**Guide robot with touchscreen kiosk**

**Who and why**
- A rental firm hires out guide robots to museums, fairs and heritage sites. By day the robot answers visitors on its screen and offers leaflets; by night it patrols.
- Units change site weekly and are handled by temporary staff.

**What it carries**
- Portrait touch display: lit area 311 x 553 mm, VESA 100 mount. The content is made for it.
- Leaflets within visitors' reach at two levels, 5 kg each, and 10 kg of stock that staff can reach.

**Targets**
- 1 m/s fully loaded, also up 5 degree ramps; crosses 10 mm door sills both ways.
- 8 hours on a charge.
- Turns on the spot within a 600 mm circle.
- No taller than 1,450 mm; lit area between 600 and 1,400 mm above the floor.
- No more than 55 kg empty, so that two people can load it into a van.
- Empty, it stays on its wheels under a 20 N push backward at the top of the screen.

**Safety and care**
- Emergency stop from 1 m/s within 0.5 m on the level, fully loaded, without software. It holds on the ramp without power.
- It notices people, obstacles and stairs.
- A spilled drink must not reach the electronics.
- One person can wheel a dead unit away.
- The battery is changed with all covers on.

**Fits**
- The firm's charging docks: two contact bars, 95 and 113 mm above the floor, 29.2 V, 6 A.

**Making**
- 400 a year, counting a tray-carrying sister product that shares most pieces.
- The maker builds service robots by hand at benches, with screwdrivers and simple jigs. It has no paint shop for plastics.

**Design reasoning**

## What the brief asks of the wheels

I plan for 45 kg empty and 65 kg laden. On 5 degrees the laden robot pulls back with 65 x 9.81 x sin 5° = 56 N. Speeding up at 0.5 m/s² adds 33 N and rolling drag about 10 N. That is 98 N, or 3.4 N m at each of two 140 mm wheels.

The 20 N push acts at 1.29 m and gives 26 N m. The base can grow only a few centimetres to resist it, because the robot must turn within 600 mm.

## Two pillars instead of one mast

A single mast behind the screen would hold each leaflet tray as a cantilever: 50 N at about 150 mm is 7.5 N m at every root. Two pillars hold a tray at both ends, with 25 N a side, and the screen hangs between them. The pillars also hide the cables.

They are one steel tube, 40 x 20 x 2, bent to a U and leaning back 9 degrees, so that the screen faces up toward a standing visitor. The push gives about 21 N m at the cross tube, and the 10 kg screen head, with its rear boxes, about 10 N m. Half of that on a section modulus of 2,200 mm³ is 7 MPa. Stiffness and room for screws set the tube's size, not strength.

Two gussets weld the U to the upper deck, which stands on three steel posts. Below it, a base deck and a 4 mm chassis plate form a box 77 mm high inside, tied by six spacers and both suspension forks. The 6.8 kg battery lies lowest, between the wheels.

## Keeping the driven tyres on the floor

Four castors and two fixed drive wheels would lose grip on any dip. The usual cure is to spring the drive wheels, but the springs then help a push to tip the robot. The centre of mass lies about 20 mm behind the axle. After reversing, the rear castors touch 101 mm behind it, so the weight resists with 441 N x 81 mm = 36 N m. Springs that press the tyres down with 150 N take back 150 x 0.101 = 15 N m. The 21 N m left is less than the push.

So each drive wheel shares a rocker with a front castor. The pivot is 66 mm ahead of the axle, and the trailing castor touches 34 mm ahead of the pivot. The tyre thus takes about a third of what the pivot carries, and its grip grows with the payload: about 150 N on both tyres empty and 195 N laden, as estimates. A light damper calms the rocker, and rubber buffers stop it at 7 degrees up and 5 down.

The arms and forks are milled from 6061 aluminium. Each arm turns on a 10 mm stainless pin in two plastic bushes. Laden, about 180 N press on each pair, and the tyre, 51 mm outboard, adds a tilting 3.5 N m. That makes about 300 N, or 4.2 MPa, on one bush. Two dowels set each fork square on the chassis plate.

## Motor and brake inside the wheel

Between the tyre and the battery cradle there are 77 mm, and the arm needs part of that. An inline gearmotor with a brake does not fit. I take bought 5.5 inch hub motors: 3.5 N m rated, 7 N m peak, 200 rpm. The ramp case needs 3.4 N m, and 1 m/s needs 136 rpm. Two ball bearings in each hub carry the wheel, and flats on the axle take the torque.

Each hub has a spring-applied 3 N m brake, which closes without power. Together they give 6 / 0.07 = 86 N. That stops 65 kg from 1 m/s in 0.38 m, and exceeds the ramp's 56 N. The stop button, the bumper switches and the brake levers' switches break the relay coils directly. A T-handle at the back lifts both brakes by cable and locks, so one person can push the robot.

## Seeing people, sills and stairs

A laser scanner looks out through a 29 mm gap between base and body. A depth camera under the display looks 20 degrees below level for obstacles and drops ahead. Four sensors look down beyond the castors, for turning and reversing at 0.2 m/s.

The front bumper moves only 3 mm. It holds two microswitches pressed at rest, so a broken wire also stops the robot. It cannot absorb a collision; the sensors must slow the robot first. So the scanner must be a safety-rated one that opens the relay coils itself; it is larger, and the base must make room. The model that follows has neither this change nor those asked for below; all of them hold up its release.

Two small wheels at the very back, 2 mm off the floor, catch a harder backward push.

## Covers that need no paint

Formed sheet for every cover would need simple tools, but it gives no half laps, screw towers or pegs. Most covers are therefore injection-moulded in coloured ABS, 2.5 to 3 mm thick, and the sister product shares most of the tools. The moulds of the bowl and the well's liner open along the 9 degree lean, so that their leaning sides release.

The screen housing and the stock bin are plain open shells and are formed from ABS sheet. Brackets, decks, rails and trays are laser-cut and, where needed, bent. Small pins are turned. The switch holder and the camera wedge are sintered nylon.

## Trays, bin and spills

The trays are 4 mm aluminium and fall 21 degrees to a lip, so leaflets face the visitor. At 50 N the lip must hold back 18 N, but it stands only 16 mm above the tray, and 5 kg of A4 leaflets in one pile stand about 70 to 100 mm high. A higher lip is to be worked out. Each tray has two M4 screws a side, into steel rails on the pillars.

The bin stands in the well below. Under it, a lidded hatch gives access to the power and control boards. A 3 mm kerb with a gasket surrounds the opening, so a spill leaves over the rim of the well.

## Power and cables

The 25.6 V, 30 Ah pack holds 768 Wh. At 1 m/s the robot draws 85 W, so 90 % of the charge lasts 8.1 h. The dock contacts sit at 95 and 113 mm and feed the pack's own charge port.

Motor leads rise with slack beside the arms. Power climbs the right pillar and data the left. Grommets guard the cable bundles where they pass through the decks.

## Assembly and service

The wheel units go onto the chassis plate first, then bumper, skirt and shell. The base deck follows with driver and scanner, then the base top. The welded frame gets its boards and the bowl at the bench and is bolted on as one. Liner, bin, pillar covers, hood, trays and screen follow.

The battery goes in last, from below, on four screws and a plug. It comes out the same way with all covers on, but the robot must be raised.

## Check against the brief

- **Payload:** provided for, at 5, 5 and 10 kg; to be load-tested. The trays' middles lie only about 500 and 350 mm above the floor, so visitors must stoop to the lower one. The lower tray overhangs the bin, so staff reach the stock only from behind, through a gap of about 100 mm. The trays' heights must change, and are to be worked out.
- **Speed and ramp:** met on torque; steady climbing takes 66 N, or 2.3 N m a wheel, and only speeding up comes near the rated 3.5. With the tyres' load on level floor, accelerating up the ramp needs friction of 98 / 195 = 0.50; steady climbing needs 0.34. Wet polished stone is a risk, so the front castors must move forward to load the tyres more, and the bumper with them, as it leaves them only about 5 mm; how far is to be worked out.
- **Sills of 10 mm:** missed backward, at about 6 mm, because the rear anti-tip wheels hang so low. They must hang over 10 mm up, and farther back to catch the robot in time; where, with the dock behind, is to be worked out. Forward it needs a run-up, whose speed is to be worked out and tested.
- **Eight hours:** missed, as with the safety-rated scanner even a new pack lasts only 768 x 0.9 / 91 = 7.6 h. The 8.1 h hold on level floor with a new pack and the present scanner; an ageing one falls short. I allow 8 W for the safety-rated scanner instead of 2 W, so 91 W in all; 2 W more already bring the present pack down to 7.9 h when new. To last 8 h at 80 % of its capacity, the pack must grow to 8 x 91 / (0.9 x 0.8) = 1,011 Wh, or 40 Ah, which adds about 2.3 kg, and the chassis must make room for it; where is to be worked out, and the hours are then to be tested.
- **Turning circle:** met as drawn, about 535 mm of 600 over the rear box's corners; to be checked again with the longer base.
- **Height:** met, 1,292 mm of 1,450. **Lit area:** met, 686 to 1,232 mm, within 600 to 1,400.
- **Mass:** planned at 45 kg, though the pieces drawn come to a little more, and the larger pack adds 2.3 kg; to be weighed against the 55 kg.
- **Push of 20 N:** to be tested. After reversing, the front castors keep only a few newtons, so the rear castors' place is to be worked out again with the larger pack.
- **Emergency stop:** to be tested. The brakes give 0.38 m plus their delay, but only if the tyres do not slide. That takes friction of 86 / 195 = 0.44, or more, as braking unloads them through the rockers; how much is to be worked out with the castors' new place. **Holding on the ramp:** the brakes suffice, 86 N against 56 N, but the tyres need friction of about 56 / 195 = 0.29; grip on smooth floors is to be tested.
- **People, obstacles and stairs:** missed as yet. Sensors are provided, but the scanner is not yet the safety-rated one; its place in the base is to be worked out, and all of them are to be tested.
- **Spills:** to be tested, once the 1 mm gap round the scanner and the vents on top of the rear box have shields against drips; their form is to be worked out.
- **Wheeling away:** provided for; the pull on the T-handle is to be tested. **Battery change:** missed until there is a stand, as the covers stay on, but the robot must be raised. The stand must hold the robot against tipping and bear the pack while its screws are out; its form is to be worked out, and the change is to be tried on it.
- **Display:** met, 311 x 553 mm upright, on VESA 100. **Docks:** met as drawn, with contacts at 95 and 113 mm; to be checked again once the anti-tip wheels have their new place.
- **Volume and bench assembly:** assembly takes screws, glue and simple presses. Whether the moulds pay at 400 a year is not shown; they are to be costed before release.

One more trade-off: the loudspeakers sound backward from behind the screen, so loudness in front needs a trial.

design.py (build123d, millimetres) builds the pieces and their assembly, and ends with product, the parts list, where each made piece names the folder of its shop programs. Its other words: bodies: what moves as one, the first standing still; joins: how the copies of a body hold; joints: a tree, each at 0 in the pose drawn; holds_by: the pair that keeps a setting, or hand, or load; stops: copies that meet at the end of a range; loops: pins that close a linkage; couples: gears, screws, belts and cables; followers: pushed along until they touch; rolls: how it runs on the floor; springs: their two ends; cables: drawn only; order: each copy with the way it comes from, and how far; show: about six seconds of the product at work; along: threaded on before the wire is fixed; in_place: wound, tied or threaded where it sits; carries: the load of its use; yearly: how many are made in a year; spec: the ratings, loads, sizes and flows of such a product; drives: what moves each axis; tools: tool points with their payload. Part 1 of 5:

FILE: design.py
"""Guide robot with a touchscreen kiosk. It faces +x, and stands on the floor at z = 0."""
import math
from functools import cache

from build123d import *


# ---------------------------------------------------------------- sizes of the outside
WALL, DRAFT, RIB_T, RIB_DRAFT = 3, 1, 2, 0.6  # the covers are injection-moulded ABS
SEAM, LONG_SEAM = 0.6, 1.6  # the wider one lies at the far end of the pillars' covers, whose length strays most
# Base
BASE_L, BASE_W, BOW_R, CORNER_R = 400, 384, 300, 80
SKIRT_Z, SIDE_Z, BAND_Z, FASCIA_Z, RIM_Z, TOP_Z = 22, 37, 63, 126, 153, 162
TUMBLE = 6  # the base is this much narrower all round at its rim
STEP_X0, STEP_X1 = 102, 120  # where the black bands step up and down
LAP_T, LAP_DEEP, LAP_ENDS = 1.4, 3, (97, 123)  # covers meet in half laps: each keeps so much of its wall, for so far
TOP_EDGE = [(157, 0.2), (159.5, 1.5), (161, 4.5), (TOP_Z, 10)]  # z, inset of the top's round edge
STRIP_Z0, STRIP_Z1, STRIP_X0, STRIP_X1 = 135, 153, 124, 135
OVAL_X, OVAL_Z, OVAL_L, OVAL_H = 71, 133, 48, 24
NECK_INSET, NECK_FRONT_X, NECK_TOP_Z, NECK_R = 34, 56, 190, 20
LED_RIB_INSET, MULLION_YS = 17.5, (-110, -40, 40, 110)  # behind the lens
# Body: a bowl that runs up into two pillars and an arch, all leaning back. Their moulds open along that lean
LEAN = 9
PILLAR_X, LOW_SEAM_Z, HIGH_SEAM_Z = -9, 485, 1015
PILLAR_HALF, CROWN_Y, SKIN_HALF, FULL = 54, 213, 126, 3  # half depth, outer face, and the curve of that face
LINER_Y, LINER_FLAT, LINER_WALL, PIPING_D = 179, 26, 2.5, 4
ARCH_RISE, ARCH_FULL, ARCH_BELLY, HOOD_BEVEL = 116, 2.8, 22, 0.8  # the bevel gives the hood's edges their draft
BOWL_ROWS = [(191, 250, 99, 185, 2.6), (205, 278, 113, 193, 2.4), (230, 288, 129, 199.5, 2.2), (270, 292, 142, 203.5, 2.1), (330, 248, 138, 207.5, 2.2), (400, 182, 136, 210, 2.5),
             (450, 144, 131, 211.5, 2.8), (LOW_SEAM_Z, SKIN_HALF, SKIN_HALF, CROWN_Y, FULL)]  # z, reach behind and ahead of the pillars' line, half width, how full the rear is
FRONT_RIM = [(PILLAR_X + PILLAR_HALF, LOW_SEAM_Z), (57, 425), (73, 373), (93, 322), (117, 282), (139, 252), (160, 229), (190, 216)]  # x, z
REAR_RIM = [(PILLAR_X - PILLAR_HALF, LOW_SEAM_Z), (-56, 425), (-56, 373), (-69, 322), (-93, 282), (-130, 249), (-190, 226), (-280, 213)]
FLOOR_HOLE_X, FLOOR_HOLE, FLOOR_HOLE_R = -56, (194, 284), (70, 20)  # in the bowl's floor, over the neck
WELL_Z, WELL_R, WELL_BEVELS, WELL_LEG_STATIONS = 244, 78, (24, 38), 12  # floor of the well, its corner, and its bevels at the front and the back
HATCH_X, HATCH_SIZE, HATCH_R, KEY_HOLE = -16, (264, 136), 30, 16  # under the bin: the way to both boards, the fuses and the body's three screws
KERB_W, KERB_H, GASKET_T, GASKET_SQUEEZED, LID_T, LID_SIZE, LID_R = 4, 3, 3, 2, 4, (280, 180), 46  # they keep spills out of the hatch
LAMP_Z, LAMP_L, LAMP_W, LAMP_T = 423, 92, 15, 1.5
CAP_U, CAP_DEEP, CAP_HALF, CAP_W0, CAP_SCREW_U, CAP_SCREW_TURN = 50, 77, 212, 585, 30, 31  # the lid on the arch
CAP_SCREW_SUNK, CAP_SCREW_SEAT, CAP_SCREW_HOLE, CAP_PAD_DEEP, CAP_PAD_W = 0.8, 7, 4, 8.5, 8.5
LEDGE_W, LEDGE_Y, LEDGE_U, LINER_NOTCH = 6, 178, 38, (14, 558)  # the ledge under that lid, and where the arch's liner makes room for the screen
BIN_X, BIN_FOOT, BIN_R, BIN_DRAFT, BIN_Z, BIN_SLOPE, BIN_FOOT_R, BIN_WALL = -19, (312, 236), 66, 3, 302, 5, 6, 2.3
BIN_PLATE, BIN_PLATE_T, BIN_PLATE_GLUE = (100, 28), 1, 0.4  # the bright plate on its front
BIN_SCATTER = 0.25  # what its formed floor may be thicker
# Screen, in the leaning frame: u forward, y across, w up along the pillars from the low seam
SCREEN_U, SCREEN_W, ACTIVE_W, ACTIVE_H = 55, 471, 311, 553
HOUSING_W, HOUSING_UP, HOUSING_DOWN, HOUSING_BOW, HOUSING_R = 384, 337, 360, 1500, 28
HOUSING_EDGE, HOUSING_DEEP, HOUSING_BACK_R, HOUSING_WALL = 12, 38, 7, 2.6  # depth in the middle
DEPTH_EYE_W, DEPTH_EYE_PITCH, DEPTH_EYE, FACE_EYE_W, EYE_D, SIDE_EYE = -321, 68, (24, 22), 303, 10, (-148, -315)  # windows in the glass, from the middle of the display
BOX_HALF, BOX_U, BOX_W0, BOX_W1, BOX_R = 149, -128, 394, 568, 4.5  # width of the boxes
SPEAKER_BOX_U, SPEAKER_BOX_W0, SPEAKER_BOX_W1 = -105, 260, 330
# Trays
TRAY_SLOPE, TRAY_AHEAD, TRAY_BEHIND, TRAY_R, TRAY_REAR_R, LIP_H, TRAY_T = 21, 137, 147, 36, 30, 20, 4
TRAY_U, TRAY_WS, EAR_X, EAR_L, EAR_H, EAR_HOLES = 15, (15, -143), -27, 46, 30, [(-40, 17), (-14, 17)]
SLOT_R0, SLOT_R1, SLOT_W, SLOTS = 34, 126, 12, 8
RAIL_Y, RAIL_T, RAIL_W, RAIL_W0, RAIL_W1 = 175.5, 4, 44, -152, 525

SHEET, BEND_R, PLATE_T = 2, 2, 4
CLEAR = {3: 3.4, 4: 4.5, 5: 5.5, 6: 6.6, 8: 9, 10: 10.5, 12: 12.5}  # clearance holes; tapped holes are drawn at the thread's size
TAP_DRILL = {3: 2.5, 4: 3.3, 5: 4.2, 6: 5, 8: 6.8, 10: 8.5}
PITCH = {3: 0.5, 4: 0.7, 5: 0.8, 6: 1, 8: 1.25, 10: 1.5}
PILOT = {2.2: 1.8, 3.5: 2.8, 4.2: 3.4}  # holes for thread-forming screws
LOOSE_M4, LOOSE_SKIRT, PEG_FLOAT = 5, 5.5, 1.25  # holes that lie far apart in moulded pieces, and the play of a pillar's upper peg each way


def both(*points):
    """Each point of the plan on the right and on the left."""
    return [(x, s * y) for x, y in points for s in (-1, 1)]


def corners(x, y, dx, dy):
    return [(x + i * dx / 2, y + j * dy / 2) for i in (-1, 1) for j in (-1, 1)]


# Chassis
PLATE_Z, PLATE_INSET, DECK_Z, DECK_INSET, UPPER_Z = 70, 12, 151, 24, 194
PLATE_TOP, DECK_TOP, UPPER_TOP = PLATE_Z + PLATE_T, DECK_Z + PLATE_T, UPPER_Z + PLATE_T
SPACER_D, SPACER_TAP, SPACERS = 14, 15, both((150, 50), (-28, 82), (-150, 52))
SPACER_EDGE, BROKEN_EDGE = 0.5, 0.3
POST_D, POST_TAP, POSTS = 20, 15, [*both((-8, 114)), (-140, 0)]
BATTERY_X, BATTERY_L, BATTERY_W, BATTERY_H, BATTERY_Z, BATTERY_PLAY, BATTERY_PLUG_Y, BATTERY_PLUG_Z = -6, 264, 106, 114, 26, 0.5, -24, 54
CRADLE_L, CRADLE_HALF, CRADLE_FLANGE, CRADLE_SCREWS = 208, BATTERY_W / 2 + BATTERY_PLAY + SHEET, 74, both((88, 66), (-100, 66))
CRADLE_TAB_W, CRADLE_TAB_H = 60, 18
STRAP_W, PAD_T, PAD_SQUEEZED, STRAP_SCREWS = 30, 6, 4, both((30, 66))
SKIRT_SCREWS, SHELL_SCREWS = both((90, 170), (-90, 170), (-176, 42)), both((147, 125), (177, 28), (-133, 150))
TOWER_D, TOWER_BORE, TOWER_WEB_H, SKIRT_BOSS_D, SKIRT_PILOT_L = 14, 9, 40, 9.6, 11
TOP_SCREWS, FASCIA_SCREWS = both((38, 120), (-138, 85)), both((85, 120), (145, 85))
LUG_W, LUG_T = 14, 4
GROMMET_HOLE, GROMMET_BORE, DECK_GROMMETS, UPPER_GROMMETS = 26, 22, [*both((-45, 106)), (-95, 108)], [*both((-80, 125)), (-12, 0)]
PLATE_GROMMET = (-158, BATTERY_PLUG_Y)
# Drive wheels and their suspension. Each swing arm is a rocker, with a drive wheel behind its pivot and a front castor ahead. The body rests on the pivots
# and the rear castors: the pivots lie so high and so far ahead that it stays down on those in an emergency stop, and the tyres carry a third of the weight
WHEEL_D, WHEEL_W, WHEEL_Y, WHEEL_ROOM, RIM_D, AXLE_D, AXLE_FLATS = 140, 44, 155, 77, 116, 15, 13
AXLE_Z = WHEEL_D / 2
BRAKE_D, BRAKE_T = 76, 16
LEVER_R, LEVER_Y, LEVER_T, LEVER_RING, LEVER_TURN, ANCHOR_X, ANCHOR_T = 46, 122.5, 3, 66, 20, 28, 4  # each brake's hand release, and the lug for its cable's sheath
ARM_Y, ARM_W, ARM_PLAY, ARM_TOP, ARM_RISE, NOSE_TOP, TAIL_W, TAIL_X = 104, 22, 1.5, 90, (28, 40, 60), 99, 8, -21
BUMP, DROOP = 7, 5  # how far the arm turns to lift its tyre, and to lower it
PIVOT, LOW_EYE, HIGH_EYE = (66, 86), (-32, 104), (58, 116)  # x, z
PIVOT_D, BUSH_D, EYE_PIN_D, PIN_PLAY, LEAD_IN = 10, 12, 6, 0.03, 0.3
AXLE_NOTCH, NOTCH_ROOF, NOTCH_R, TAIL_STEP_X = AXLE_D + 0.1, AXLE_Z + AXLE_FLATS / 2, 3.2, TAIL_X - 2
CLIP = {PIVOT_D: (8, 16, 1), EYE_PIN_D: (4, 9, 0.7)}  # DIN 6799 for each pin: groove, outside, thickness
PIN_HEAD, PIN_END, PIN_FLOAT = 2, 2.5, 0.3
CAP_T, CAP_PITCH, CAP_GAP, CAP_TAP = 8, 28, 0.3, 13
FORK_W, FORK_GAP, FORK_X0, FORK_X1, FORK_HEAD_X, FORK_ROOF, FORK_TAP, CHEEK_Y = 48, 24.2, 46, 102, 78, 128, 11, 18.5
FORK_SCREWS, FORK_DOWELS, FORK_HEAD_SCREW = both((92, CHEEK_Y)), both((54, CHEEK_Y)), (64, 0)
DOWEL_D, DOWEL_L, DOWEL_DEEP = 4, 12, 8.5  # two dowels, pressed into each fork, set it square on the chassis plate
DOWEL_SLIP, DOWEL_FREE = 4.02, 4.15  # their holes in the plate: one places the fork, the other clocks it within 0.15 degrees and takes up the scatter of their distance
FORK_HEADS = both((FORK_HEAD_SCREW[0], ARM_Y))
BUFFER_D, BUFFER_H, BUMP_X, DROOP_X = 12, 4, 153, -52
DAMPER_L = math.dist(LOW_EYE, HIGH_EYE)
COIL_D, COIL_WIRE, COIL_FOOT, COIL_HEAD, CLEVIS_W = 21, 1.6, 16, 11, 14
# Castors: rubber wheel 50 x 18 in a steel fork, on a stem M10 x 15
FRONT_CASTOR_X, REAR_CASTORS = 122, both((-123, 106))
CASTORS, CASTOR_D, CASTOR_W, CASTOR_TRAIL, CASTOR_HUB, CASTOR_AXLE_D = both((FRONT_CASTOR_X, ARM_Y)) + REAR_CASTORS, 50, 18, 22, 22, 6
CASTOR_HEAD, CASTOR_CUP, CASTOR_PIN, CASTOR_STEM, CASTOR_STEM_L, CASTOR_TAP, CASTOR_ROOM = 36, 4, 12, 10, 15, 18, 21
# Two small wheels just off the floor, at the very back, catch the robot when it is pushed over its rear castors
TAIL_WHEEL_X, TAIL_WHEEL_D, TAIL_WHEEL_W, TAIL_WHEEL_GAP, TAIL_WHEEL_BORE = -180, 30, 13, 2, 6.1
TAIL_WHEEL_Z = TAIL_WHEEL_GAP + TAIL_WHEEL_D / 2
TAIL_LEG_T, TAIL_LEG_X0, TAIL_LEG_X1, TAIL_LEG_TAP, TAIL_WHEEL_SCREWS = 8, -187, -146, 10, [(-178, 0), (-154, 0)]
TAIL_GRIP = TAIL_LEG_T + 2 * TAIL_WHEEL_W
# A cliff sensor looks down beyond each castor. These guard turning and reversing, at 0.2 m/s; the depth camera guards the way ahead
CLIFFS, CLIFF_D, CLIFF_L, CLIFF_Z, CLIFF_NUT = both((165, 80), (-164, 74)), 12, 45, 65, 4
# Bumper: it stands out by its travel, and its hook holds both switches pressed until it is pushed in
BUMPER_TRAVEL, GUIDES, GUIDE_D, GUIDE_L, GUIDE_PLAY = 3, [(174, 0), *both((136, 142))], 6, 10, 0.4
BUMPER_POSTS, BUMPER_SEAT_W, BUMPER_SEAT_Z = both((165, 57)), 24, 34  # pushed home, it bears on two steel posts under the chassis plate
NOSE_BALL, NOSE_CUP, NOSE_BALL_H, NOSE_LIP, NOSE_STEM_L = 15, 24, 20, 15.5, 12  # a ball castor under each post clears a 10 mm sill, and catches a push from behind
HOLDER_X0, HOLDER_X1, HOLDER_HALF, HOLDER_Z, HOLDER_SCREWS = 134, 160, 41, 46, both((143, 33))
HOLDER_SET, COLLAR_AT, COLLAR_HOLE, COLLAR_BORE = 1, (140, 0), 12, 7  # the holder slides so far each way, to set the switches
HOOK_T, HOOK_H, HOOK_HALF, TONGUE_HALF, EYELET_BORE = 3.5, 6, 22, 1.75, 11
RETURN_Y, RETURN_Z, RETURN_X0, RETURN_X1, RETURN_D, RETURN_WIRE, RETURN_FREE = 33, 52, 152, 182, 8, 0.8, 37
SWITCH_X, SWITCH_Y, SWITCH_PITCH, SWITCH_T, SWITCH_FREE, SWITCH_PUSH, PLUNGER_Y = 154, 15, 9.5, 6.4, 8.9, 0.8, 2.5
# Back of the base
CONTACT_L, CONTACT_W, CONTACT_T, CONTACT_ZS, CONTACT_PITCH, CONTACT_SUNK, CONTACT_SEAT = 56, 10, 5, (95, 113), 36, 1.7, 2.7
SLEEVE_D, SLEEVE_L, SLEEVE_FLANGE, SLEEVE_FLANGE_T, SLEEVE_BORE = 6, 3, 9, 3.5, 3.2  # longer than the wall is thick: the contacts' screws clamp metal only
WASHER_T, TERMINAL_T, TERMINAL_BARREL, TERMINAL_NECK, TERMINAL_GRIP = 0.8, 0.75, 3.3, 5, 10
SWITCH_TURN, SOCKET_TURN, RELEASE_TURN, PANEL_Z, PANEL_SUNK, PANEL_T, SOCKET_PINS = -22, 13, 22, 108, 1.4, 2, [(-3.8, 0), (3.8, 0)]  # main switch, charge socket, brake release
RELEASE_D, RELEASE_DEEP, RELEASE_TRAVEL, RELEASE_STEM, RELEASE_WIRES, RELEASE_GRIP = 16, 45, 16, 6, 2, (40, 8, 15)  # the T-handle: length, thickness, height over the panel
# Units in the neck and the bowl
SCANNER_X, SCANNER_D, SCANNER_H, SCANNER_SCREWS = 108, 60, 33, corners(108, 0, 56, 56)
DRIVER_X, DRIVER_SIZE, DRIVER_SCREWS = -1, (97, 150, 26), corners(-1, 0, 80, 138)
FAN_AT, FAN, FAN_T, FAN_HOLES = (-95, -110), 40, 10, 32
COMPUTER_X, COMPUTER_SIZE, COMPUTER_SCREWS = -90, (76, 132, 30), corners(-90, 0, 40, 120)  # it hangs under the upper deck, in the fan's draught
BOARD_T, BOARD_CORNER, STANDOFF_L, STANDOFF_D = 1.6, 2, 10, 4.2
POWER_X, POWER_SIZE, POWER_HOLES = -78, (96, 130), corners(0, 0, 87, 121)
CONTROL_X, CONTROL_SIZE, CONTROL_HOLES = 86, (56, 110), corners(0, 0, 47, 101)
POWER_SCREWS, CONTROL_SCREWS = [(POWER_X + x, y) for x, y in POWER_HOLES], [(CONTROL_X + x, y) for x, y in CONTROL_HOLES]
LAMP_BOARD = (84, 12, 1)
POWER_PLUGS = {"battery": (-20, 58), "drive": (28, 58), "charge": (-35, 49.6), "cord": (-41.5, 38), "dock": (-41.5, 27), "head": (-18, -54), "computer": (23, -46), "fan": (23, -33),
               "stop": (33, -19.5), "bumper": (33, -31), "forward": (33, -43), "right brake": (2, -59), "left brake": (19, -59), "control": (43.5, -30)}
REAR_ROW, FRONT_ROW = -5, 20  # the control board's sockets stand upright under the hatch, with a finger's room to the cross tube and between the rows
CONTROL_PLUGS = {**{name: (REAR_ROW, y) for name, y in (("strip", -45), ("power", -20), ("can", 4), ("front cliffs", 19), ("rear cliffs", 38))},
                 **{name: (FRONT_ROW, y) for name, y in (("right lamp", -42), ("host", 2), ("rear sonar", 15), ("sonar", 30), ("left lamp", 42))}}
# Frame of the body
UPPER_X, UPPER_SIZE, UPPER_R = -32, (304, 336), 130
TUBE_U, TUBE_T, TUBE_WALL, TUBE_CORNER, TUBE_Y, TUBE_R, TUBE_W0, TUBE_W1 = 40, 20, 2, 3, 193, 90, -262, 565
TUBE_IN, TUBE_OUT = TUBE_Y - TUBE_T / 2, TUBE_Y + TUBE_T / 2
GUSSET_Y, GUSSET_X0, GUSSET_X1, GUSSET_Z, TAB_XS, TAB_L = 96, -70, 88, 232, (-45, 68), 20
BODY_SCREWS, WELL_POSTS = both((-174, 25), (-30, 149), (80, 116)), both((-76, 80), (66, 80))
WELL_POST_D, WELL_POST_L, WELL_POST_TAP = 12, 42, 12
RAIL_SCREW_WS, COVER_SCREW_WS, ARCH_SCREW_W, ARCH_SCREW_US = (-80, -12, 130, 230, 516), (80, 500), 546, (-10, 10)
HOOD_SCREWS, HOOD_SEAT_W, HOOD_BOSS_H = both((-40, 95)), 641, 15  # u, y: the hood is screwed onto its liner from below
PEG_D, BOSS_D, ARCH_SCREW_Y, PILLAR_RIB_WS = 8, 7, 178.6, (25, 150, 290, 430, 520)
WELD_NUT_PILOT, WELD_NUT_ROOM, RAIL_PLAY = 6, 13, 0.4  # DIN 929 M4
CLINCH_HOLE, CLIP_WS = 5.4, (-60, 100, 260, 400)
CARRIER_U, CARRIER_W0, CARRIER_W1, WING_W1, WING_DEEP = SCREEN_U - HOUSING_DEEP, 250, 574, 488, 38
WING_SCREWS = [(-8, w) for w in (270, 370, 470)]  # u, w
VESA = [*corners(0, 0, 100, 100), (-100, -181), (100, -181)]  # VESA 100, and two more below
BOX_EAR_Y, BOX_EAR_T, BOX_EAR_WS, SPEAKER_EAR_WS = 159, 3, (410, 550), (274, 316)
BOX_MID_W, SPEAKER_MID_W = (BOX_W0 + BOX_W1) / 2, (SPEAKER_BOX_W0 + SPEAKER_BOX_W1) / 2
UNIT_Y, UNIT_SIZE, UNIT_HOLES, BOSS_H = 70, (120, 140, 34), (90, 128), 8  # computer and terminal in the rear box
SPEAKER_Y, SPEAKER_SIZE, SPEAKER_HOLES = 72, (120, 45, 22), 110
VENT_L, VENT_W = 26, 6
LEAD_U, LEAD_W = -38, 470  # where the cables leave the pillars
GLASS_T, GLASS_GAP, DEPTH_CAMERA, FACE_CAMERA, CAMERA_HOLES = 3, 1.3, (165, 22, 20), (140, 20), 45
PANEL_SIDE, PANEL_FOOT, SEAT_T, SEAT_PLAY, TAPE_W, TAPE_T = 8, 12, 3, 2, 12, 1  # the display's frame round its lit area; the seat and the tape under the glass
DEPTH_DIP, DEPTH_LENS, WEDGE_L, WEDGE_SCREWS = 20, (-316, -9.5), 100, [(-40, -301), (40, -301)]  # the depth camera looks so far below level, and sees the floor and its drops from 0.4 m ahead
SIDE_CAMERA, SIDE_CAMERA_X, SIDE_CAMERA_HOLES = (40, 20), -132, 14  # the patrol camera, whose lens lies behind the round eye
STOP_AT, STOP_TILT, STOP_HEAD, STOP_HOLE, STOP_POD_D, STOP_POD_H = (-28, 181, 655), 35, 40, 22.5, 46, 85  # u, y, w: on the left shoulder, clear of the screen

SHEAR = math.tan(math.radians(LEAN))
LEANING = Pos(PILLAR_X, 0, LOW_SEAM_Z) * Rot(0, -LEAN, 0)
UPRIGHT, ALONG = LEANING.inverse(), Plane(LEANING).z_dir
SIDES = (-1, 1)  # right, left
LOW = (Align.CENTER, Align.CENTER, Align.MIN)
HIGH = (Align.CENTER, Align.CENTER, Align.MAX)


# ---------------------------------------------------------------- shapes that several pieces share
def lean(u, y, w):
    """A point of the leaning frame, in the frame of the robot."""
    return (LEANING * Pos(u, y, w)).position


def block(x0, x1, y0, y1, z0, z1):
    return Solid.make_box(abs(x1 - x0), abs(y1 - y0), abs(z1 - z0), Plane((min(x0, x1), min(y0, y1), min(z0, z1))))


def rod(d, start, way, length):
    return Solid.make_cylinder(d / 2, length, Plane(start, z_dir=way))


def slope(degrees):
    return math.tan(math.radians(degrees))


def cone(d, start, way, length, draft=DRAFT):
    """A boss or a core pin, which narrows from its start; a negative draft widens it."""
    return Solid.make_cone(d / 2, d / 2 - length * slope(draft), length, Plane(start, z_dir=way))


def pilot(screw_d, mouth, way, depth):
    """A moulded hole for a thread-forming screw; it has its size half way down."""
    return cone(PILOT[screw_d] + depth * slope(RIB_DRAFT), mouth, way, depth, RIB_DRAFT)


def web(outline, root, thick=RIB_T):
    """A moulded rib through points (x, z), which thins away from the level of its root."""
    return Solid.make_loft([Wire.make_polygon([(x, s * (thick / 2 - abs(z - root) * slope(RIB_DRAFT)), z) for x, z in outline]) for s in SIDES], ruled=True)


def oval(length, width, z=0, turn=0):
    with BuildSketch() as outline:
        SlotOverall(length, width, rotation=turn)
    return Pos(0, 0, z) * outline.face()


def slot(length, width, z0, z1, turn=0):
    return Solid.extrude(oval(length, width, z0, turn), (0, 0, z1 - z0))


def disc(d, x=0, y=0, z=0):
    return Pos(x, y, z) * Face(Wire.make_circle(d / 2))


def across(points, half=300):
    """A side view (x, z), drawn out across the robot."""
    return Solid.extrude(Face(Wire.make_polygon([(x, -half, z) for x, z in points])), (0, 2 * half, 0))


def bowed(half, ahead, behind, bow, corner):
    """An outline with flat sides at y = +-half, bowed ends that reach to x = ahead and -behind, and round corners."""
    turn, edges = math.asin((half - corner) / (bow - corner)), []
    for s, reach in ((1, ahead), (-1, behind)):
        x = reach - bow + (bow - corner) * math.cos(turn)
        arc = [(x + corner * math.cos(a), half - corner + corner * math.sin(a)) for a in (math.pi / 2, (math.pi / 2 + turn) / 2, turn)]
        points = [Vector(s * x, s * y) for x, y in [*((x, -y) for x, y in arc), (reach, 0), *arc[::-1]]]
        edges.append([Edge.make_three_point_arc(*points[k:k + 3]) for k in (0, 2, 4)])
    front, rear = edges
    return Face(Wire([*front, Edge.make_line(front[-1] @ 1, rear[0] @ 0), *rear, Edge.make_line(rear[-1] @ 1, front[0] @ 0)]))


def base_plan(inset):
    return bowed(BASE_W / 2 - inset, BASE_L / 2 - inset, BASE_L / 2 - inset, BOW_R - inset, CORNER_R - inset)


def base_form(*rows):
    """The base's plan through rows of (z, inset)."""
    return Solid.make_loft([Pos(0, 0, z) * base_plan(inset).outer_wire() for z, inset in rows], ruled=True)


def tumble(z):
    return TUMBLE * (z - SIDE_Z) / (RIM_Z - SIDE_Z)


def base_skin(outer, inner, z0, z1):
    """The layer of the base's side that lies between two depths under its face."""
    return base_form((z0, tumble(z0) + outer), (z1, tumble(z1) + outer)) - base_form((z0 - 1, tumble(z0 - 1) + inner), (z1 + 1, tumble(z1 + 1) + inner))


def smooth(rows, t):
    """A curve through rows whose first number rises, read at t; it never overshoots them."""
    k = max(i for i in range(len(rows) - 1) if i == 0 or rows[i][0] <= t)
    rates = [[(v - u) / (b[0] - a[0]) for u, v in zip(a, b)] for a, b in zip(rows, rows[1:])]
    slopes = [rates[0], *([2 * p * q / (p + q) if p * q > 0 else 0 for p, q in zip(a, b)] for a, b in zip(rates, rates[1:])), rates[-1]]
    h = rows[k + 1][0] - rows[k][0]
    s = (t - rows[k][0]) / h
    return [(1 + 2 * s) * (1 - s) ** 2 * a + s * (1 - s) ** 2 * h * p + s * s * (3 - 2 * s) * b + s * s * (s - 1) * h * q
            for a, b, p, q in zip(rows[k], rows[k + 1], slopes[k], slopes[k + 1])][1:]


def full_curve(turn, power):
    """A point of a full ellipse of half axes 1."""
    c, s = math.cos(turn), math.sin(turn)
    r = (abs(c) ** power + abs(s) ** power) ** (-1 / power)
    return r * c, r * s


def bowl_row(z, depth):
    """The bowl at a height, so deep under its face: x of the pillars' line, reach behind and ahead of it, half width."""
    (*here, power), above = smooth(BOWL_ROWS, z), smooth(BOWL_ROWS, z + 1)
    behind, ahead, half = (v - depth * math.hypot(1, b - v + way * SHEAR) for v, b, way in zip(here, above, (1, -1, 0)))
    return PILLAR_X - (z - LOW_SEAM_Z) * SHEAR, behind, ahead, half, power


def bowl_half_width(x, z, depth):
    middle, behind, ahead, half, power = bowl_row(z, depth)
    reach, power = (ahead, FULL) if x > middle else (behind, power)
    return half * max(1 - abs((x - middle) / reach) ** power, 0) ** (1 / power)


def bowl_section(z, depth, count=48):
    middle, behind, ahead, half, power = bowl_row(z, depth)
    points = []
    for k in range(count):
        turn = math.pi * (1 + 2 * k / count)
        reach, full = (ahead, FULL) if math.cos(turn) > 0 else (behind, power)
        c, s = full_curve(turn, full)
        points.append(Vector(middle + reach * c, half * s, z))
    return Wire([Edge.make_spline(points, periodic=True, parameters=list(range(count + 1)))])


@cache
def bowl_form(depth=0, floor=0, past=0):
    """The bowl as a solid, so deep under its face and so far above its underside, and so far past the low seam."""
    z0, z1 = BOWL_ROWS[0][0] + floor, LOW_SEAM_Z + past
    return Solid.make_loft([bowl_section(z0 + (z1 - z0) * (k / 19) ** 1.4, depth) for k in range(20)])


def rim_curve(rows):
    return Edge.make_spline([Vector(x, 0, z) for x, z in rows])


@cache
def rim_points(front, depth):
    """The left rim of the bowl from the low seam down to the middle, so deep under the face."""
    curve = rim_curve(FRONT_RIM if front else REAR_RIM)

    def on_rim(t):
        p = curve @ t
        return Vector(p.X, bowl_half_width(p.X, p.Z, depth), p.Z)

    def where(y, z, turn):  # the place at which the rim crosses a line of the front view
        lo, hi = 0, 1
        for _ in range(40):
            p = on_rim(mid := (lo + hi) / 2)
            lo, hi = (mid, hi) if (p.Z - z) * math.cos(turn) + (p.Y - y) * math.sin(turn) > 0 else (lo, mid)
        return on_rim(lo)

    points = [where(*station) for station in well_stations()[:-1]]
    last = where(0.5, WELL_Z, math.pi / 2)
    return [*points, Vector(last.X, 0, last.Z)]


def well_stations():
    """The U of the well seen from the front: y, z, and how far its face has turned from upright."""
    z, n = WELL_Z + WELL_R, WELL_LEG_STATIONS
    draft = (LOW_SEAM_Z - z) * slope(DRAFT)
    y = LINER_Y - draft - WELL_R
    return [*((LINER_Y - draft * k / n, LOW_SEAM_Z + (z - LOW_SEAM_Z) * k / n, 0) for k in range(n)),
            *((y + WELL_R * math.cos(a), z - WELL_R * math.sin(a), a) for a in (k * math.pi / 24 for k in range(13))),
            *((y * k / 8, WELL_Z, math.pi / 2) for k in range(7, -1, -1))]


def liner_corners(front, rear, middle, out, flat, depth):
    """A liner between two points of the rim, so deep behind its face: a bevel, a flat through middle, a bevel. out points at the cover."""
    corners = [front, Vector(front.X - flat[0], middle.Y, middle.Z), Vector(rear.X + flat[1], middle.Y, middle.Z), rear]
    ways = [(b - a).normalized() for a, b in zip(corners, corners[1:])]
    normals = [(out - way * out.dot(way)).normalized() for way in ways]
    mitres = [normals[0], *((a + b) / (1 + a.dot(b)) for a, b in zip(normals, normals[1:])), normals[-1]]
    return [p + m * depth for p, m in zip(corners, mitres)]


def liner_line(a, b, c, d):
    ways, blend = [(q - p).normalized() for p, q in ((a, b), (b, c), (c, d))], min((b - a).length, (d - c).length) / 8
    b0, b1, c0, c1 = b - ways[0] * blend, b + ways[1] * blend / 2, c - ways[1] * blend / 2, c + ways[2] * blend
    return [Edge.make_line(a, b0), Edge.make_bezier(b0, b, b1), Edge.make_line(b1, c0), Edge.make_bezier(c0, c, c1), Edge.make_line(c1, d)]


def liner_section(shape, depths=(0, LINER_WALL)):
    """A liner's wall between two depths; shape is what liner_corners takes."""
    face, back = (liner_corners(*shape, depth) for depth in depths)
    return Wire([*liner_line(*face), Edge.make_line(face[3], back[3]), *liner_line(*back)[::-1], Edge.make_line(back[0], face[0])])


def crown(u, depth=0):
    """y of a pillar's outer face, u ahead of its middle and so deep under the face."""
    return (CROWN_Y - depth) * (1 - abs(u / (SKIN_HALF - depth)) ** FULL) ** (1 / FULL)


EDGE_Y = crown(PILLAR_HALF)
LINER_DEPTH = WALL + PIPING_D  # the liner's edge lies so far inside the cover's face
PIPING_DEPTH = WALL + PIPING_D / 4


def ring_point(u, y, station):
    """A point of the pillars' section, carried to a station (y, z, turn) of a pillar or the arch."""
    edge_y, edge_z, turn = station
    z = edge_z + (y - EDGE_Y) * math.sin(turn)
    return Vector(PILLAR_X + u - (z - LOW_SEAM_Z) * SHEAR, edge_y + (y - EDGE_Y) * math.cos(turn), z)


def cover_section(station, depths=(0, WALL), half=PILLAR_HALF, bevel=0):
    outer, inner = ([ring_point(u, crown(u) - depth * math.hypot(1, crown(u + 1) - crown(u)), station) for u in (reach * k / 4 for k in range(-4, 5))]
                    for depth, reach in zip(depths, (half, half - bevel)))
    return Wire([Edge.make_spline(outer, parameters=list(range(9))), Edge.make_line(outer[-1], inner[-1]),
                 Edge.make_spline(inner[::-1], parameters=list(range(9))), Edge.make_line(inner[0], outer[0])])


def ring_liner_shape(station):
    y = LINER_Y - ARCH_BELLY * math.sin(station[2]) ** 4
    front, rear = (ring_point(s * PILLAR_HALF, crown(PILLAR_HALF, LINER_DEPTH), station) for s in (1, -1))
    out = ring_point(0, y + 1, station) - ring_point(0, y, station)
    shift = ring_point(0, y, station).X - (front.X + rear.X) / 2
    bevel = PILLAR_HALF - LINER_FLAT
    return front, rear, ring_point(0, y, station), out.normalized(), (bevel - shift, bevel + shift)


def arch_station(turn):
    """The arch's edge at an angle from the left seam."""
    (c, s), (c0, s0), (c1, s1) = (full_curve(turn + d, ARCH_FULL) for d in (0, -0.001, 0.001))
    return (EDGE_Y - ARCH_RISE * s * slope(DRAFT)) * c, HIGH_SEAM_Z + ARCH_RISE * s, math.atan2(EDGE_Y * (c0 - c1), ARCH_RISE * (s1 - s0)) % (2 * math.pi) if turn else 0


def arch_stations(count=24):
    return [arch_station(math.pi * k / count) for k in range(count)] + [(-EDGE_Y, HIGH_SEAM_Z, math.pi)]


PILLAR_STATIONS = [(EDGE_Y, LOW_SEAM_Z + SEAM, 0), (EDGE_Y, HIGH_SEAM_Z - LONG_SEAM, 0)]


def rim_profile(inset=0):
    """What the bowl keeps, seen from the side and drawn out across it: all under its two rims and the low seam, or so much less."""
    front, rear = (rim_curve([(x - way * inset, z - inset) for x, z in rows]) for rows, way in ((FRONT_RIM, 1), (REAR_RIM, -1)))
    a, b = front @ 1, rear @ 1
    foot = [a, (400, 0, a.Z), (400, 0, 0), (-400, 0, 0), (-400, 0, b.Z), b]
    side = Face(Wire([front, *Wire.make_polygon(foot, close=False).edges(), rear, Edge.make_line(rear @ 0, front @ 0)]))
    return Solid.extrude(Pos(0, -300, 0) * side, (0, 600, 0))


def well_shapes():
    """The well's liner at each station, from the left seam round to the right one."""
    left, pillar = [], PILLAR_HALF - LINER_FLAT
    for (y, z, turn), *rims in zip(well_stations(), rim_points(True, LINER_DEPTH), rim_points(False, LINER_DEPTH)):
        flares = [abs(p.X - bowl_row(p.Z, 0)[0]) - PILLAR_HALF for p in rims]
        bevels = [pillar + 0.2 * flare * math.cos(turn) ** 2 + (last - pillar) * math.sin(turn) ** 2 for flare, last in zip(flares, WELL_BEVELS)]
        left.append((*rims, Vector(0, y, z), Vector(0, math.cos(turn), -math.sin(turn)), bevels))
    return left + [(*(Vector(p.X, -p.Y, p.Z) for p in points), flat) for *points, flat in left[-2::-1]]


def well_loft(sections):
    """Through a section at each station of the well: a straight leg, the round between the legs, and the other leg."""
    k = WELL_LEG_STATIONS
    left, middle, right = (Solid.make_loft(run) for run in (sections[:k + 1], sections[k:-k], sections[-k - 1:]))
    return middle.fuse(left, right)


@cache
def arch_layer(depths=(0, WALL), half=PILLAR_HALF, bevel=0):
    """A layer of the arch between two depths under its face, in the leaning frame."""
    return UPRIGHT * Solid.make_loft([cover_section(s, depths, half, bevel * abs(math.cos(s[2]))) for s in arch_stations()])


def pillar_layer(z0, z1, depths=(0, WALL), half=PILLAR_HALF):
    """The same of the left pillar, between two heights."""
    return UPRIGHT * Solid.make_loft([cover_section((EDGE_Y, z, 0), depths, half) for z in (z0, z1)], ruled=True)


def screen_plan(side, end, corner):
    """The screen's outline about the middle of the display, so far in from its sides and ends, and with so much less radius at its corners: x across, y up."""
    return bowed(HOUSING_W / 2 - side, HOUSING_UP - end, HOUSING_DOWN - end, HOUSING_BOW - end, HOUSING_R - corner).rotate(Axis.Z, 90)


SCREEN = LEANING * Plane((SCREEN_U, 0, SCREEN_W), x_dir=(0, 1, 0), z_dir=(1, 0, 0)).location  # z points at the visitor


@cache
def housing_form(depth=0, past=0):
    """The screen's housing as a solid, so deep under its outer face, and so far past its rim."""
    rows = [(past, -past / 7 + depth, -past / 7 + depth), (-HOUSING_EDGE + depth * 0.46, 2 + depth * 0.94, 2 + depth * 0.94), (-HOUSING_DEEP + depth, 42 + depth * 0.28, 14 + depth * 0.62)]
    form = Solid.make_loft([Pos(0, 0, z) * screen_plan(side, end, depth + (min(side, end) - depth) / 2).outer_wire() for z, side, end in rows], ruled=True)
    return form.fillet(HOUSING_BACK_R - depth, form.faces().sort_by(Axis.Z)[0].edges())


def piping_path(front):
    """Points along the seam between covers and liners, round the bowl: in front from the left shoulder to the right one, at the rear from the top of the arch back to it."""
    u, y = PILLAR_HALF * (1 if front else -1), crown(PILLAR_HALF, PIPING_DEPTH)
    arch = arch_stations()[3::-1] if front else arch_stations()[12::-1]
    pillar = [(EDGE_Y, HIGH_SEAM_Z + (LOW_SEAM_Z - HIGH_SEAM_Z) * k / 14, 0) for k in range(1, 14)]
    left = [ring_point(u, y, s) for s in arch + pillar] + rim_points(front, PIPING_DEPTH)
    return left + [Vector(p.X, -p.Y, p.Z) for p in left[-2::-1]]


def piping(front):
    """A cord along that seam; the rear one closes at the top with a butt joint. It is round, and drawn with eight sides."""
    path = Edge.make_spline(piping_path(front))
    rings, side = [], Vector(1, 0, 0)
    for k in range(161):
        t = 0.0002 + 0.9996 * k / 160
        way = path % t
        side = (side - way * side.dot(way)).normalized()
        rings.append(Plane(path @ t, x_dir=side, z_dir=way) * Wire.make_polygon([Vector(PIPING_D / 2, 0).rotate(Axis.Z, 45 * n) for n in range(8)]))
    return Solid.make_loft(rings)


def bent_strip(points):
    """The section of a strip of sheet whose middle follows the points."""
    with BuildSketch() as section:
        with BuildLine():
            FilletPolyline(*points, radius=BEND_R + SHEET / 2)
        trace(line_width=SHEET)
    return section.face()


def flange(length, height, corner=4, thickness=SHEET):
    """A flange of sheet: it leaves the x axis toward +y, on z = 0, and turns up to a height. Its inner radius is one thickness."""
    r = 2 * thickness
    with BuildPart() as part:
        with BuildSketch(Plane.YZ):
            with Locations((0, r)):
                Circle(r)
                Circle(thickness, mode=Mode.SUBTRACT)
            Rectangle(r, r, align=(Align.MIN, Align.MIN), mode=Mode.INTERSECT)
            with Locations((thickness, r)):
                Rectangle(thickness, height - r, align=(Align.MIN, Align.MIN))
        extrude(amount=length / 2, both=True)
        fillet(part.edges().filter_by(Axis.Y).group_by(Axis.Z)[-1], corner)
    return part.part


def pins(d, points, z0, z1):
    """Upright cylinders at points of the plan."""
    return [rod(d, (x, y, z0), (0, 0, 1), z1 - z0) for x, y in points]


def cross_pins(d, points, y0, y1):
    """Cylinders across the left pillar, at points (u, w) of the leaning frame."""
    return [rod(d, (u, y0, w), (0, 1, 0), y1 - y0) for u, w in points]


def toward_wall(x, y):
    """A place at a point of the base's plan, whose x points straight at the wall."""
    wall = base_plan(0).outer_wire().closest_points(Vertex(x, y, 0))[0] - (x, y, 0)
    return Pos(x, y) * Rot(0, 0, math.degrees(math.atan2(wall.Y, wall.X))), wall.length


def lug(x, y, z0, z1, reach=45):
    """A tongue from a point of the plan straight out toward the wall."""
    return toward_wall(x, y)[0] * Pos(reach / 2, 0) * slot(reach + LUG_W, LUG_W, z0, z1)


def within_base(shapes, depth=WALL / 2):
    """What of the shapes lies inside the middle of the base's wall."""
    room = base_form((0, tumble(0) + depth), (TOP_Z, tumble(TOP_Z) + depth))
    return [shape & room for shape in shapes]


def other_hand(shape):
    with BuildPart() as part:
        add(shape.mirror(Plane.XZ))
    return part.part


def upright(shape):
    """A piece of the robot's frame, set in the leaning one."""
    with BuildPart() as part:
        add(UPRIGHT * shape)
    return part.part


def back_place(turn, z, depth):
    """A place on the back of the base, so far round to the left and so deep under its face: z points out, y to the robot's right."""
    return Pos(BOW_R - BASE_L / 2, 0, z) * Rot(0, 0, 180 - turn) * Pos(BOW_R - tumble(z), 0, 0) * Rot(0, 90 - math.degrees(math.atan(tumble(SIDE_Z + 1))), 0) * Pos(0, 0, -depth)


def panel_place(turn):
    return back_place(turn, PANEL_Z, PANEL_SUNK)


def contact_place(z):
    """The seat of a dock contact, x along it."""
    return back_place(0, z, CONTACT_SUNK) * Rot(0, 0, -90)


def oval_places():
    """The middles of the oval fittings, z pointing out: right, left, and one at the back."""
    on_wall = Rot(90 - math.degrees(math.atan(tumble(SIDE_Z + 1))), 0, 0)
    x, y = (size / 2 - tumble(OVAL_Z) for size in (BASE_L, BASE_W))
    return [Pos(*at, OVAL_Z) * Rot(0, 0, turn) * on_wall for at, turn in (((OVAL_X, -y), 0), ((OVAL_X, y), 180), ((-x, 0), -90))]


def cap_screw_place(side):
    """Where a screw bears on the arch's lid, z pointing out."""
    *_, turn = station = arch_station(math.radians(CAP_SCREW_TURN))
    at = ring_point(CAP_SCREW_U, crown(CAP_SCREW_U, CAP_SCREW_SUNK), station)
    return Plane((at.X, side * at.Y, at.Z), x_dir=(1, 0, 0), z_dir=(0, side * math.cos(turn), math.sin(turn))).location


def tray_place(w):
    return LEANING * Pos(TRAY_U, 0, w) * Rot(0, TRAY_SLOPE + LEAN, 0)


def tray_holes():
    """The trays' screws on a rail: u, w."""
    return [((p := (UPRIGHT * tray_place(w) * Pos(x, 0, z)).position).X, p.Z) for w in TRAY_WS for x, z in EAR_HOLES]


BACKWARD = LEANING * Plane((0, 0, 0), x_dir=(0, -1, 0), z_dir=(-1, 0, 0)).location  # x to the right, y up the pillars, z to the back
STOP_PLACE = LEANING * Pos(*STOP_AT) * Rot(-STOP_TILT, 0, 0)
DEPTH_PLACE = Pos(0, *DEPTH_LENS) * Rot(DEPTH_DIP + LEAN, 0, 0)  # in the screen's frame
DISPLAY_FLOOR, SEAT_Z = HOUSING_WALL - HOUSING_DEEP, -GLASS_T - TAPE_T - SEAT_T
LAMP_W_AT = (LAMP_Z - LOW_SEAM_Z) / math.cos(math.radians(LEAN))
LAMP_ENDS = [Vector(0, bowl_row(lean(0, 0, w).Z, 0)[3], w) for w in (LAMP_W_AT - LAMP_L / 2, LAMP_W_AT + LAMP_L / 2)]
LAMPS = [LEANING * Rot(0, 0, 90 - 90 * s) * Plane((LAMP_ENDS[0] + LAMP_ENDS[1]) / 2, x_dir=(1, 0, 0), z_dir=(LAMP_ENDS[1] - LAMP_ENDS[0]).cross(Vector(1, 0, 0))).location
         * Pos(0, 0, -LAMP_T - 0.2) for s in SIDES]  # the seats of the lenses, z pointing out
LID_Z = WELL_Z + KERB_H + GASKET_SQUEEZED
BIN_FOOT_Z, BIN_RIM = LID_Z + LID_T + BIN_SCATTER, Pos(BIN_X, 0, BIN_Z) * Rot(0, BIN_SLOPE, 0)
BIN_TOP_Z = BIN_Z + (BIN_FOOT[0] / 2 + 10) * slope(BIN_SLOPE)
ARM_SOLE = AXLE_Z - AXLE_FLATS / 2 + CAP_GAP


# ---------------------------------------------------------------- chassis
def under_forks(points):
    """Points of a fork's sole, under the right fork and then the left."""
    return [(x, s * ARM_Y + y) for s in SIDES for x, y in points]

def make_chassis_plate():
    inner, outer, heel, nose = ARM_Y - ARM_W / 2 - ARM_PLAY, ARM_Y + ARM_W / 2 + ARM_PLAY, FORK_X0 - 2, FRONT_CASTOR_X + CASTOR_ROOM
    with BuildPart() as plate:
        with BuildSketch(Plane.XY.offset(PLATE_Z)) as plan:
            add(base_plan(PLATE_INSET))
            with Locations((BATTERY_X, 0)):
                RectangleRounded(BATTERY_L + 2 * BATTERY_PLAY, 2 * CRADLE_HALF, 3, mode=Mode.SUBTRACT)
            for s in SIDES:  # room for wheel, brake, the motor's lead, and the arm with its castor
                opening = [(-WHEEL_ROOM, 190), (-WHEEL_ROOM, 130.5), (-heel, 130.5), (-heel, inner), (-14, inner), (-14, 75), (heel, 75), (heel, inner),
                           (nose, inner), (nose, outer), (heel, outer), (heel, 130.5), (WHEEL_ROOM, 130.5), (WHEEL_ROOM, 190)]
                Polygon(*[(x, s * y) for x, y in opening][::s], align=None, mode=Mode.SUBTRACT)
            fillet([v for v in plan.vertices() if -WHEEL_ROOM - 1 < v.X < nose + 1 and 70 < abs(v.Y) and (v.X < WHEEL_ROOM + 1 or abs(v.Y) < outer + 1)], 3)
            holes = {4: SHELL_SCREWS + CRADLE_SCREWS + STRAP_SCREWS + HOLDER_SCREWS, 5: GUIDES, CLEAR[4]: TAIL_WHEEL_SCREWS, CLEAR[6]: SPACERS, CLEAR[8]: BUMPER_POSTS,
                     CLEAR[CASTOR_STEM]: REAR_CASTORS, CLEAR[CLIFF_D]: CLIFFS, COLLAR_HOLE: [COLLAR_AT], GROMMET_HOLE: [PLATE_GROMMET], 2 * CASTOR_ROOM: CASTORS[:2]}
            holes |= {d: under_forks([at]) for d, at in zip((DOWEL_SLIP, DOWEL_FREE), FORK_DOWELS)}
            for d, points in [*holes.items(), (CLEAR[5], under_forks(FORK_SCREWS)), (LOOSE_SKIRT, SKIRT_SCREWS)]:
                with Locations(*points):
                    Circle(d / 2, mode=Mode.SUBTRACT)
        extrude(amount=PLATE_T)
        chamfer([e for e in plate.edges().group_by(Axis.Z)[-1].filter_by(GeomType.CIRCLE) if abs(2 * e.radius - DOWEL_SLIP) < 0.001], LEAD_IN)
    return plate.part


def make_battery_cradle():
    """It is screwed on from below, so that the battery comes out with no cover taken off; a tab at each end keeps the battery in it."""
    y, top, floor, end = CRADLE_HALF - SHEET / 2, PLATE_Z - SHEET / 2, BATTERY_Z - SHEET / 2, BATTERY_L / 2 + BATTERY_PLAY - BEND_R
    section = bent_strip([(-CRADLE_FLANGE, top), (-y, top), (-y, floor), (y, floor), (y, top), (CRADLE_FLANGE, top)])
    tab = flange(CRADLE_TAB_W, CRADLE_TAB_H)
    with BuildPart() as cradle:
        extrude(Plane.YZ.offset(BATTERY_X) * section, amount=CRADLE_L / 2, both=True)
        add(block(BATTERY_X - end, BATTERY_X + end, -CRADLE_TAB_W / 2, CRADLE_TAB_W / 2, BATTERY_Z - SHEET, BATTERY_Z))
        add([Pos(BATTERY_X + s * end, 0, BATTERY_Z - SHEET) * Rot(0, 0, -90 * s) * tab for s in SIDES])
        add(pins(CLEAR[4], CRADLE_SCREWS + STRAP_SCREWS, PLATE_Z - SHEET, PLATE_Z), mode=Mode.SUBTRACT)
    return cradle.part


def make_battery_strap():
    y, foot, top = CRADLE_HALF - SHEET / 2, PLATE_TOP + SHEET / 2, BATTERY_Z + BATTERY_H + PAD_SQUEEZED + SHEET / 2
    section = bent_strip([(-CRADLE_FLANGE, foot), (-y, foot), (-y, top), (y, top), (y, foot), (CRADLE_FLANGE, foot)])
    with BuildPart() as strap:
        extrude(Plane.YZ.offset(STRAP_SCREWS[0][0]) * section, amount=STRAP_W / 2, both=True)
        add(pins(CLEAR[4], STRAP_SCREWS, PLATE_TOP, PLATE_TOP + SHEET), mode=Mode.SUBTRACT)
    return strap.part


def make_strap_pad():
    with BuildPart() as pad:
        with BuildSketch():
            RectangleRounded(STRAP_W, BATTERY_W - 10, 2)
        extrude(amount=PAD_T)
    return pad.part


def make_deck_spacer():
    with BuildPart() as spacer:
        Cylinder(SPACER_D / 2, DECK_Z - PLATE_TOP, align=LOW)
        chamfer(spacer.edges().filter_by(GeomType.CIRCLE), SPACER_EDGE)
        with Locations(Rot(180, 0, 0), Pos(0, 0, DECK_Z - PLATE_TOP)):
            add(tapped_hole(6, SPACER_TAP), mode=Mode.SUBTRACT)
    return spacer.part


def blind_hole(d, depth):
    """From z = 0 down, with the drill's point."""
    point = Solid.make_cone(d / 2, 0, d / 2 / math.tan(math.radians(59)), Plane((0, 0, -depth), z_dir=(0, 0, -1)))
    return rod(d, (0, 0, 0), (0, 0, -1), depth).fuse(point)


def tapped_hole(d, depth):
    """A blind thread from z = 0 down, with its core hole three pitches deeper."""
    return rod(d, (0, 0, 0), (0, 0, -1), depth).fuse(blind_hole(TAP_DRILL[d], depth + 3 * PITCH[d]))


def make_gap_post():
    with BuildPart() as post:
        Cylinder(POST_D / 2, UPPER_Z - DECK_TOP, align=LOW)
        chamfer(post.edges().filter_by(GeomType.CIRCLE), SPACER_EDGE)
        Cylinder(TAP_DRILL[8] / 2, UPPER_Z - DECK_TOP, align=LOW, mode=Mode.SUBTRACT)
        with Locations(Rot(180, 0, 0), Pos(0, 0, UPPER_Z - DECK_TOP)):  # M8 in both ends
            Cylinder(4, POST_TAP, align=HIGH, mode=Mode.SUBTRACT)
    return post.part


def make_base_deck():
    with BuildPart() as deck:
        with BuildSketch(Plane.XY.offset(DECK_Z)):
            add(base_plan(DECK_INSET))
            with Locations(*both((0, 160))):  # the tyres rise toward these
                RectangleRounded(84, 61, 4, mode=Mode.SUBTRACT)
            holes = {CLEAR[6]: SPACERS + FORK_HEADS, CLEAR[8]: POSTS, 4: TOP_SCREWS + FASCIA_SCREWS + DRIVER_SCREWS, GROMMET_HOLE: DECK_GROMMETS,
                     3: SCANNER_SCREWS + corners(*FAN_AT, FAN_HOLES, FAN_HOLES), FAN - 5: [FAN_AT], 14: [(SCANNER_X, 0)]}
            for d, points in holes.items():
                with Locations(*points):
                    Circle(d / 2, mode=Mode.SUBTRACT)
        extrude(amount=PLATE_T)
    return deck.part


# ---------------------------------------------------------------- suspension, drawn about y = 0 and shared by both sides
def rounded(outline):
    """A face through corners of x, y and radius."""
    with BuildSketch() as profile:
        Polygon(*[p[:2] for p in outline], align=None)
        for x, y, r in outline:
            if r:
                fillet(profile.vertices().sort_by_distance((x, y, 0))[0], r)
    return profile.face()


def on_buffer(x, swing):
    """The point of the arm that lies level with a buffer's top, over x, when the arm has turned so far."""
    p = Vector(x - PIVOT[0], PLATE_TOP + BUFFER_H - PIVOT[1]).rotate(Axis.Z, swing)
    return PIVOT[0] + p.X, PIVOT[1] + p.Y


def swing_arm_profile(notched=True):
    tip, throat, tail, hock = on_buffer(BUMP_X + 7, BUMP), on_buffer(BUMP_X - 14, BUMP), on_buffer(DROOP_X - 7, -DROOP), on_buffer(DROOP_X + 14, -DROOP)
    heel, waist, back = ARM_RISE  # where sole and top rise toward the pivot
    notch = [(-AXLE_NOTCH / 2, ARM_SOLE, 0), (-AXLE_NOTCH / 2, NOTCH_ROOF, NOTCH_R), (AXLE_NOTCH / 2, NOTCH_ROOF, NOTCH_R), (AXLE_NOTCH / 2, ARM_SOLE, 0)]
    return rounded([(*tip, 1), (tip[0], NOSE_TOP, 4), (back, NOSE_TOP, 20), (waist, ARM_TOP, 20), (TAIL_STEP_X - 1, ARM_TOP, 7), (LOW_EYE[0] + 7, LOW_EYE[1] + 7, 6),
                    (LOW_EYE[0] - 6, LOW_EYE[1] + 7, 6), (tail[0], tail[1] + 8, 4), (*tail, 1), (*hock, 7), (TAIL_X - 4, 76, 10), (TAIL_X, ARM_SOLE, 0), *(notch if notched else []),
                    (heel, ARM_SOLE, 10), (FORK_X0, PLATE_Z, 20), (throat[0], PLATE_Z, 1), (*throat, 7)])


def make_swing_arm():
    with BuildPart() as arm:
        extrude(Plane.XZ * swing_arm_profile(), amount=ARM_W / 2, both=True)
        for s in SIDES:  # the tail is thinner, for the damper's clevis
            add(block(TAIL_STEP_X, -70, s * TAIL_W / 2, s * ARM_W, 50, 120), mode=Mode.SUBTRACT)
        with Locations(Plane.XZ):
            with Locations(PIVOT):
                Cylinder(BUSH_D / 2, ARM_W, mode=Mode.SUBTRACT)
            with Locations(LOW_EYE):
                Cylinder(EYE_PIN_D / 2, ARM_W, mode=Mode.SUBTRACT)
        chamfer([e for e in arm.edges().filter_by(GeomType.CIRCLE) if e.is_closed and abs(e.radius - BUSH_D / 2) < 0.01], LEAD_IN)
        with Locations(*[Pos(s * CAP_PITCH / 2, 0, ARM_SOLE) * Rot(180, 0, 0) for s in SIDES]):
            add(tapped_hole(6, CAP_TAP), mode=Mode.SUBTRACT)
        with Locations(Pos(FRONT_CASTOR_X, 0, PLATE_Z) * Rot(180, 0, 0)):
            add(tapped_hole(CASTOR_STEM, CASTOR_TAP), mode=Mode.SUBTRACT)
    return arm.part


def make_axle_cap():
    with BuildPart() as cap:
        with BuildSketch():
            RectangleRounded(CAP_PITCH + 18, ARM_W, 3)
            with GridLocations(CAP_PITCH, 0, 2, 1):
                Circle(CLEAR[6] / 2, mode=Mode.SUBTRACT)
        extrude(amount=-CAP_T)
    return cap.part


def pivot_fork_profile():
    return rounded([(FORK_X0, PLATE_TOP, 0), (FORK_X1, PLATE_TOP, 0), (FORK_X1, NOSE_TOP, 15), (FORK_HEAD_X, DECK_Z, 0), (FORK_X0, DECK_Z, 0)])


def make_pivot_fork():
    """It stands on the chassis plate, on two dowels and two screws, and its head bears the base deck."""
    with BuildPart() as fork:
        extrude(Plane.XZ * pivot_fork_profile(), amount=FORK_W / 2, both=True)
        add(block(0, 120, -FORK_GAP / 2, FORK_GAP / 2, 0, FORK_ROOF), mode=Mode.SUBTRACT)
        with Locations(Plane.XZ):
            with Locations(PIVOT):
                Cylinder(PIVOT_D / 2, FORK_W, mode=Mode.SUBTRACT)
            with Locations(HIGH_EYE):
                Cylinder(EYE_PIN_D / 2, FORK_W, mode=Mode.SUBTRACT)
        chamfer([e for e in fork.edges().filter_by(GeomType.CIRCLE) if e.is_closed and abs(abs(e.arc_center.Y) - FORK_W / 2) < 0.01], LEAD_IN)
        with Locations(*[Pos(x, y, PLATE_TOP) * Rot(180, 0, 0) for x, y in FORK_DOWELS]):
            add(blind_hole(DOWEL_D, DOWEL_DEEP), mode=Mode.SUBTRACT)
        chamfer([e for e in fork.edges().group_by(Axis.Z)[0].filter_by(GeomType.CIRCLE) if e.is_closed], LEAD_IN)
        with Locations(*[Pos(x, y, PLATE_TOP) * Rot(180, 0, 0) for x, y in FORK_SCREWS]):
            add(tapped_hole(5, FORK_TAP), mode=Mode.SUBTRACT)
        with Locations((*FORK_HEAD_SCREW, DECK_Z)):
            add(tapped_hole(6, SPACER_TAP), mode=Mode.SUBTRACT)
    return fork.part


def anti_tip_profile():
    """Drawn flat: its y is the robot's z."""
    toe = TAIL_WHEEL_Z - 7
    with BuildSketch() as profile:
        add(rounded([(TAIL_LEG_X0, PLATE_Z, 0), (TAIL_LEG_X0, toe, 6), (TAIL_WHEEL_X + 6, toe, 6), (TAIL_LEG_X1, PLATE_Z - 16, 10), (TAIL_LEG_X1, PLATE_Z, 0)]))
        with Locations((TAIL_WHEEL_X, TAIL_WHEEL_Z)):
            Circle(TAIL_WHEEL_BORE / 2, mode=Mode.SUBTRACT)
    return profile.face()


def make_anti_tip_bracket():
    with BuildPart() as leg:
        extrude(anti_tip_profile(), amount=TAIL_LEG_T / 2, both=True)
        with Locations(*[Pos(x, PLATE_Z) * Rot(-90, 0, 0) for x, _ in TAIL_WHEEL_SCREWS]):
            add(tapped_hole(4, TAIL_LEG_TAP), mode=Mode.SUBTRACT)
    return leg.part


def pin_profile(d, grip):
    """A headed pin with a groove for a clip: r, z, from the head's underside along +z."""
    groove, _, thick = CLIP[d]
    r, a, b, head = (d - PIN_PLAY) / 2, grip + PIN_FLOAT, grip + PIN_FLOAT + thick + 0.1, d / 2 + (2 if d > 6 else 1)
    return [(0, -PIN_HEAD), (head, -PIN_HEAD), (head, 0), (r, 0), (r, a), (groove / 2, a), (groove / 2, b), (r, b), (r, b + PIN_END - 0.6), (r - 0.6, b + PIN_END), (0, b + PIN_END)]


def turned(profile):
    with BuildPart() as part:
        with BuildSketch(Plane.XZ):
            Polygon(*profile, align=None)
        revolve(axis=Axis.Z)
    return part.part


def make_pivot_pin():
    return turned(pin_profile(PIVOT_D, FORK_W))


def make_upper_damper_pin():
    return turned(pin_profile(EYE_PIN_D, FORK_W))


def make_lower_damper_pin():
    return turned(pin_profile(EYE_PIN_D, CLEVIS_W))


def make_anti_tip_pin():
    return turned(pin_profile(EYE_PIN_D, TAIL_GRIP))


def make_bumper_spring():
    with BuildPart() as spring:
        Cylinder(RETURN_D / 2, RETURN_X1 - RETURN_X0, align=LOW)
        Cylinder(RETURN_D / 2 - RETURN_WIRE, RETURN_X1 - RETURN_X0, align=LOW, mode=Mode.SUBTRACT)
    return spring.part
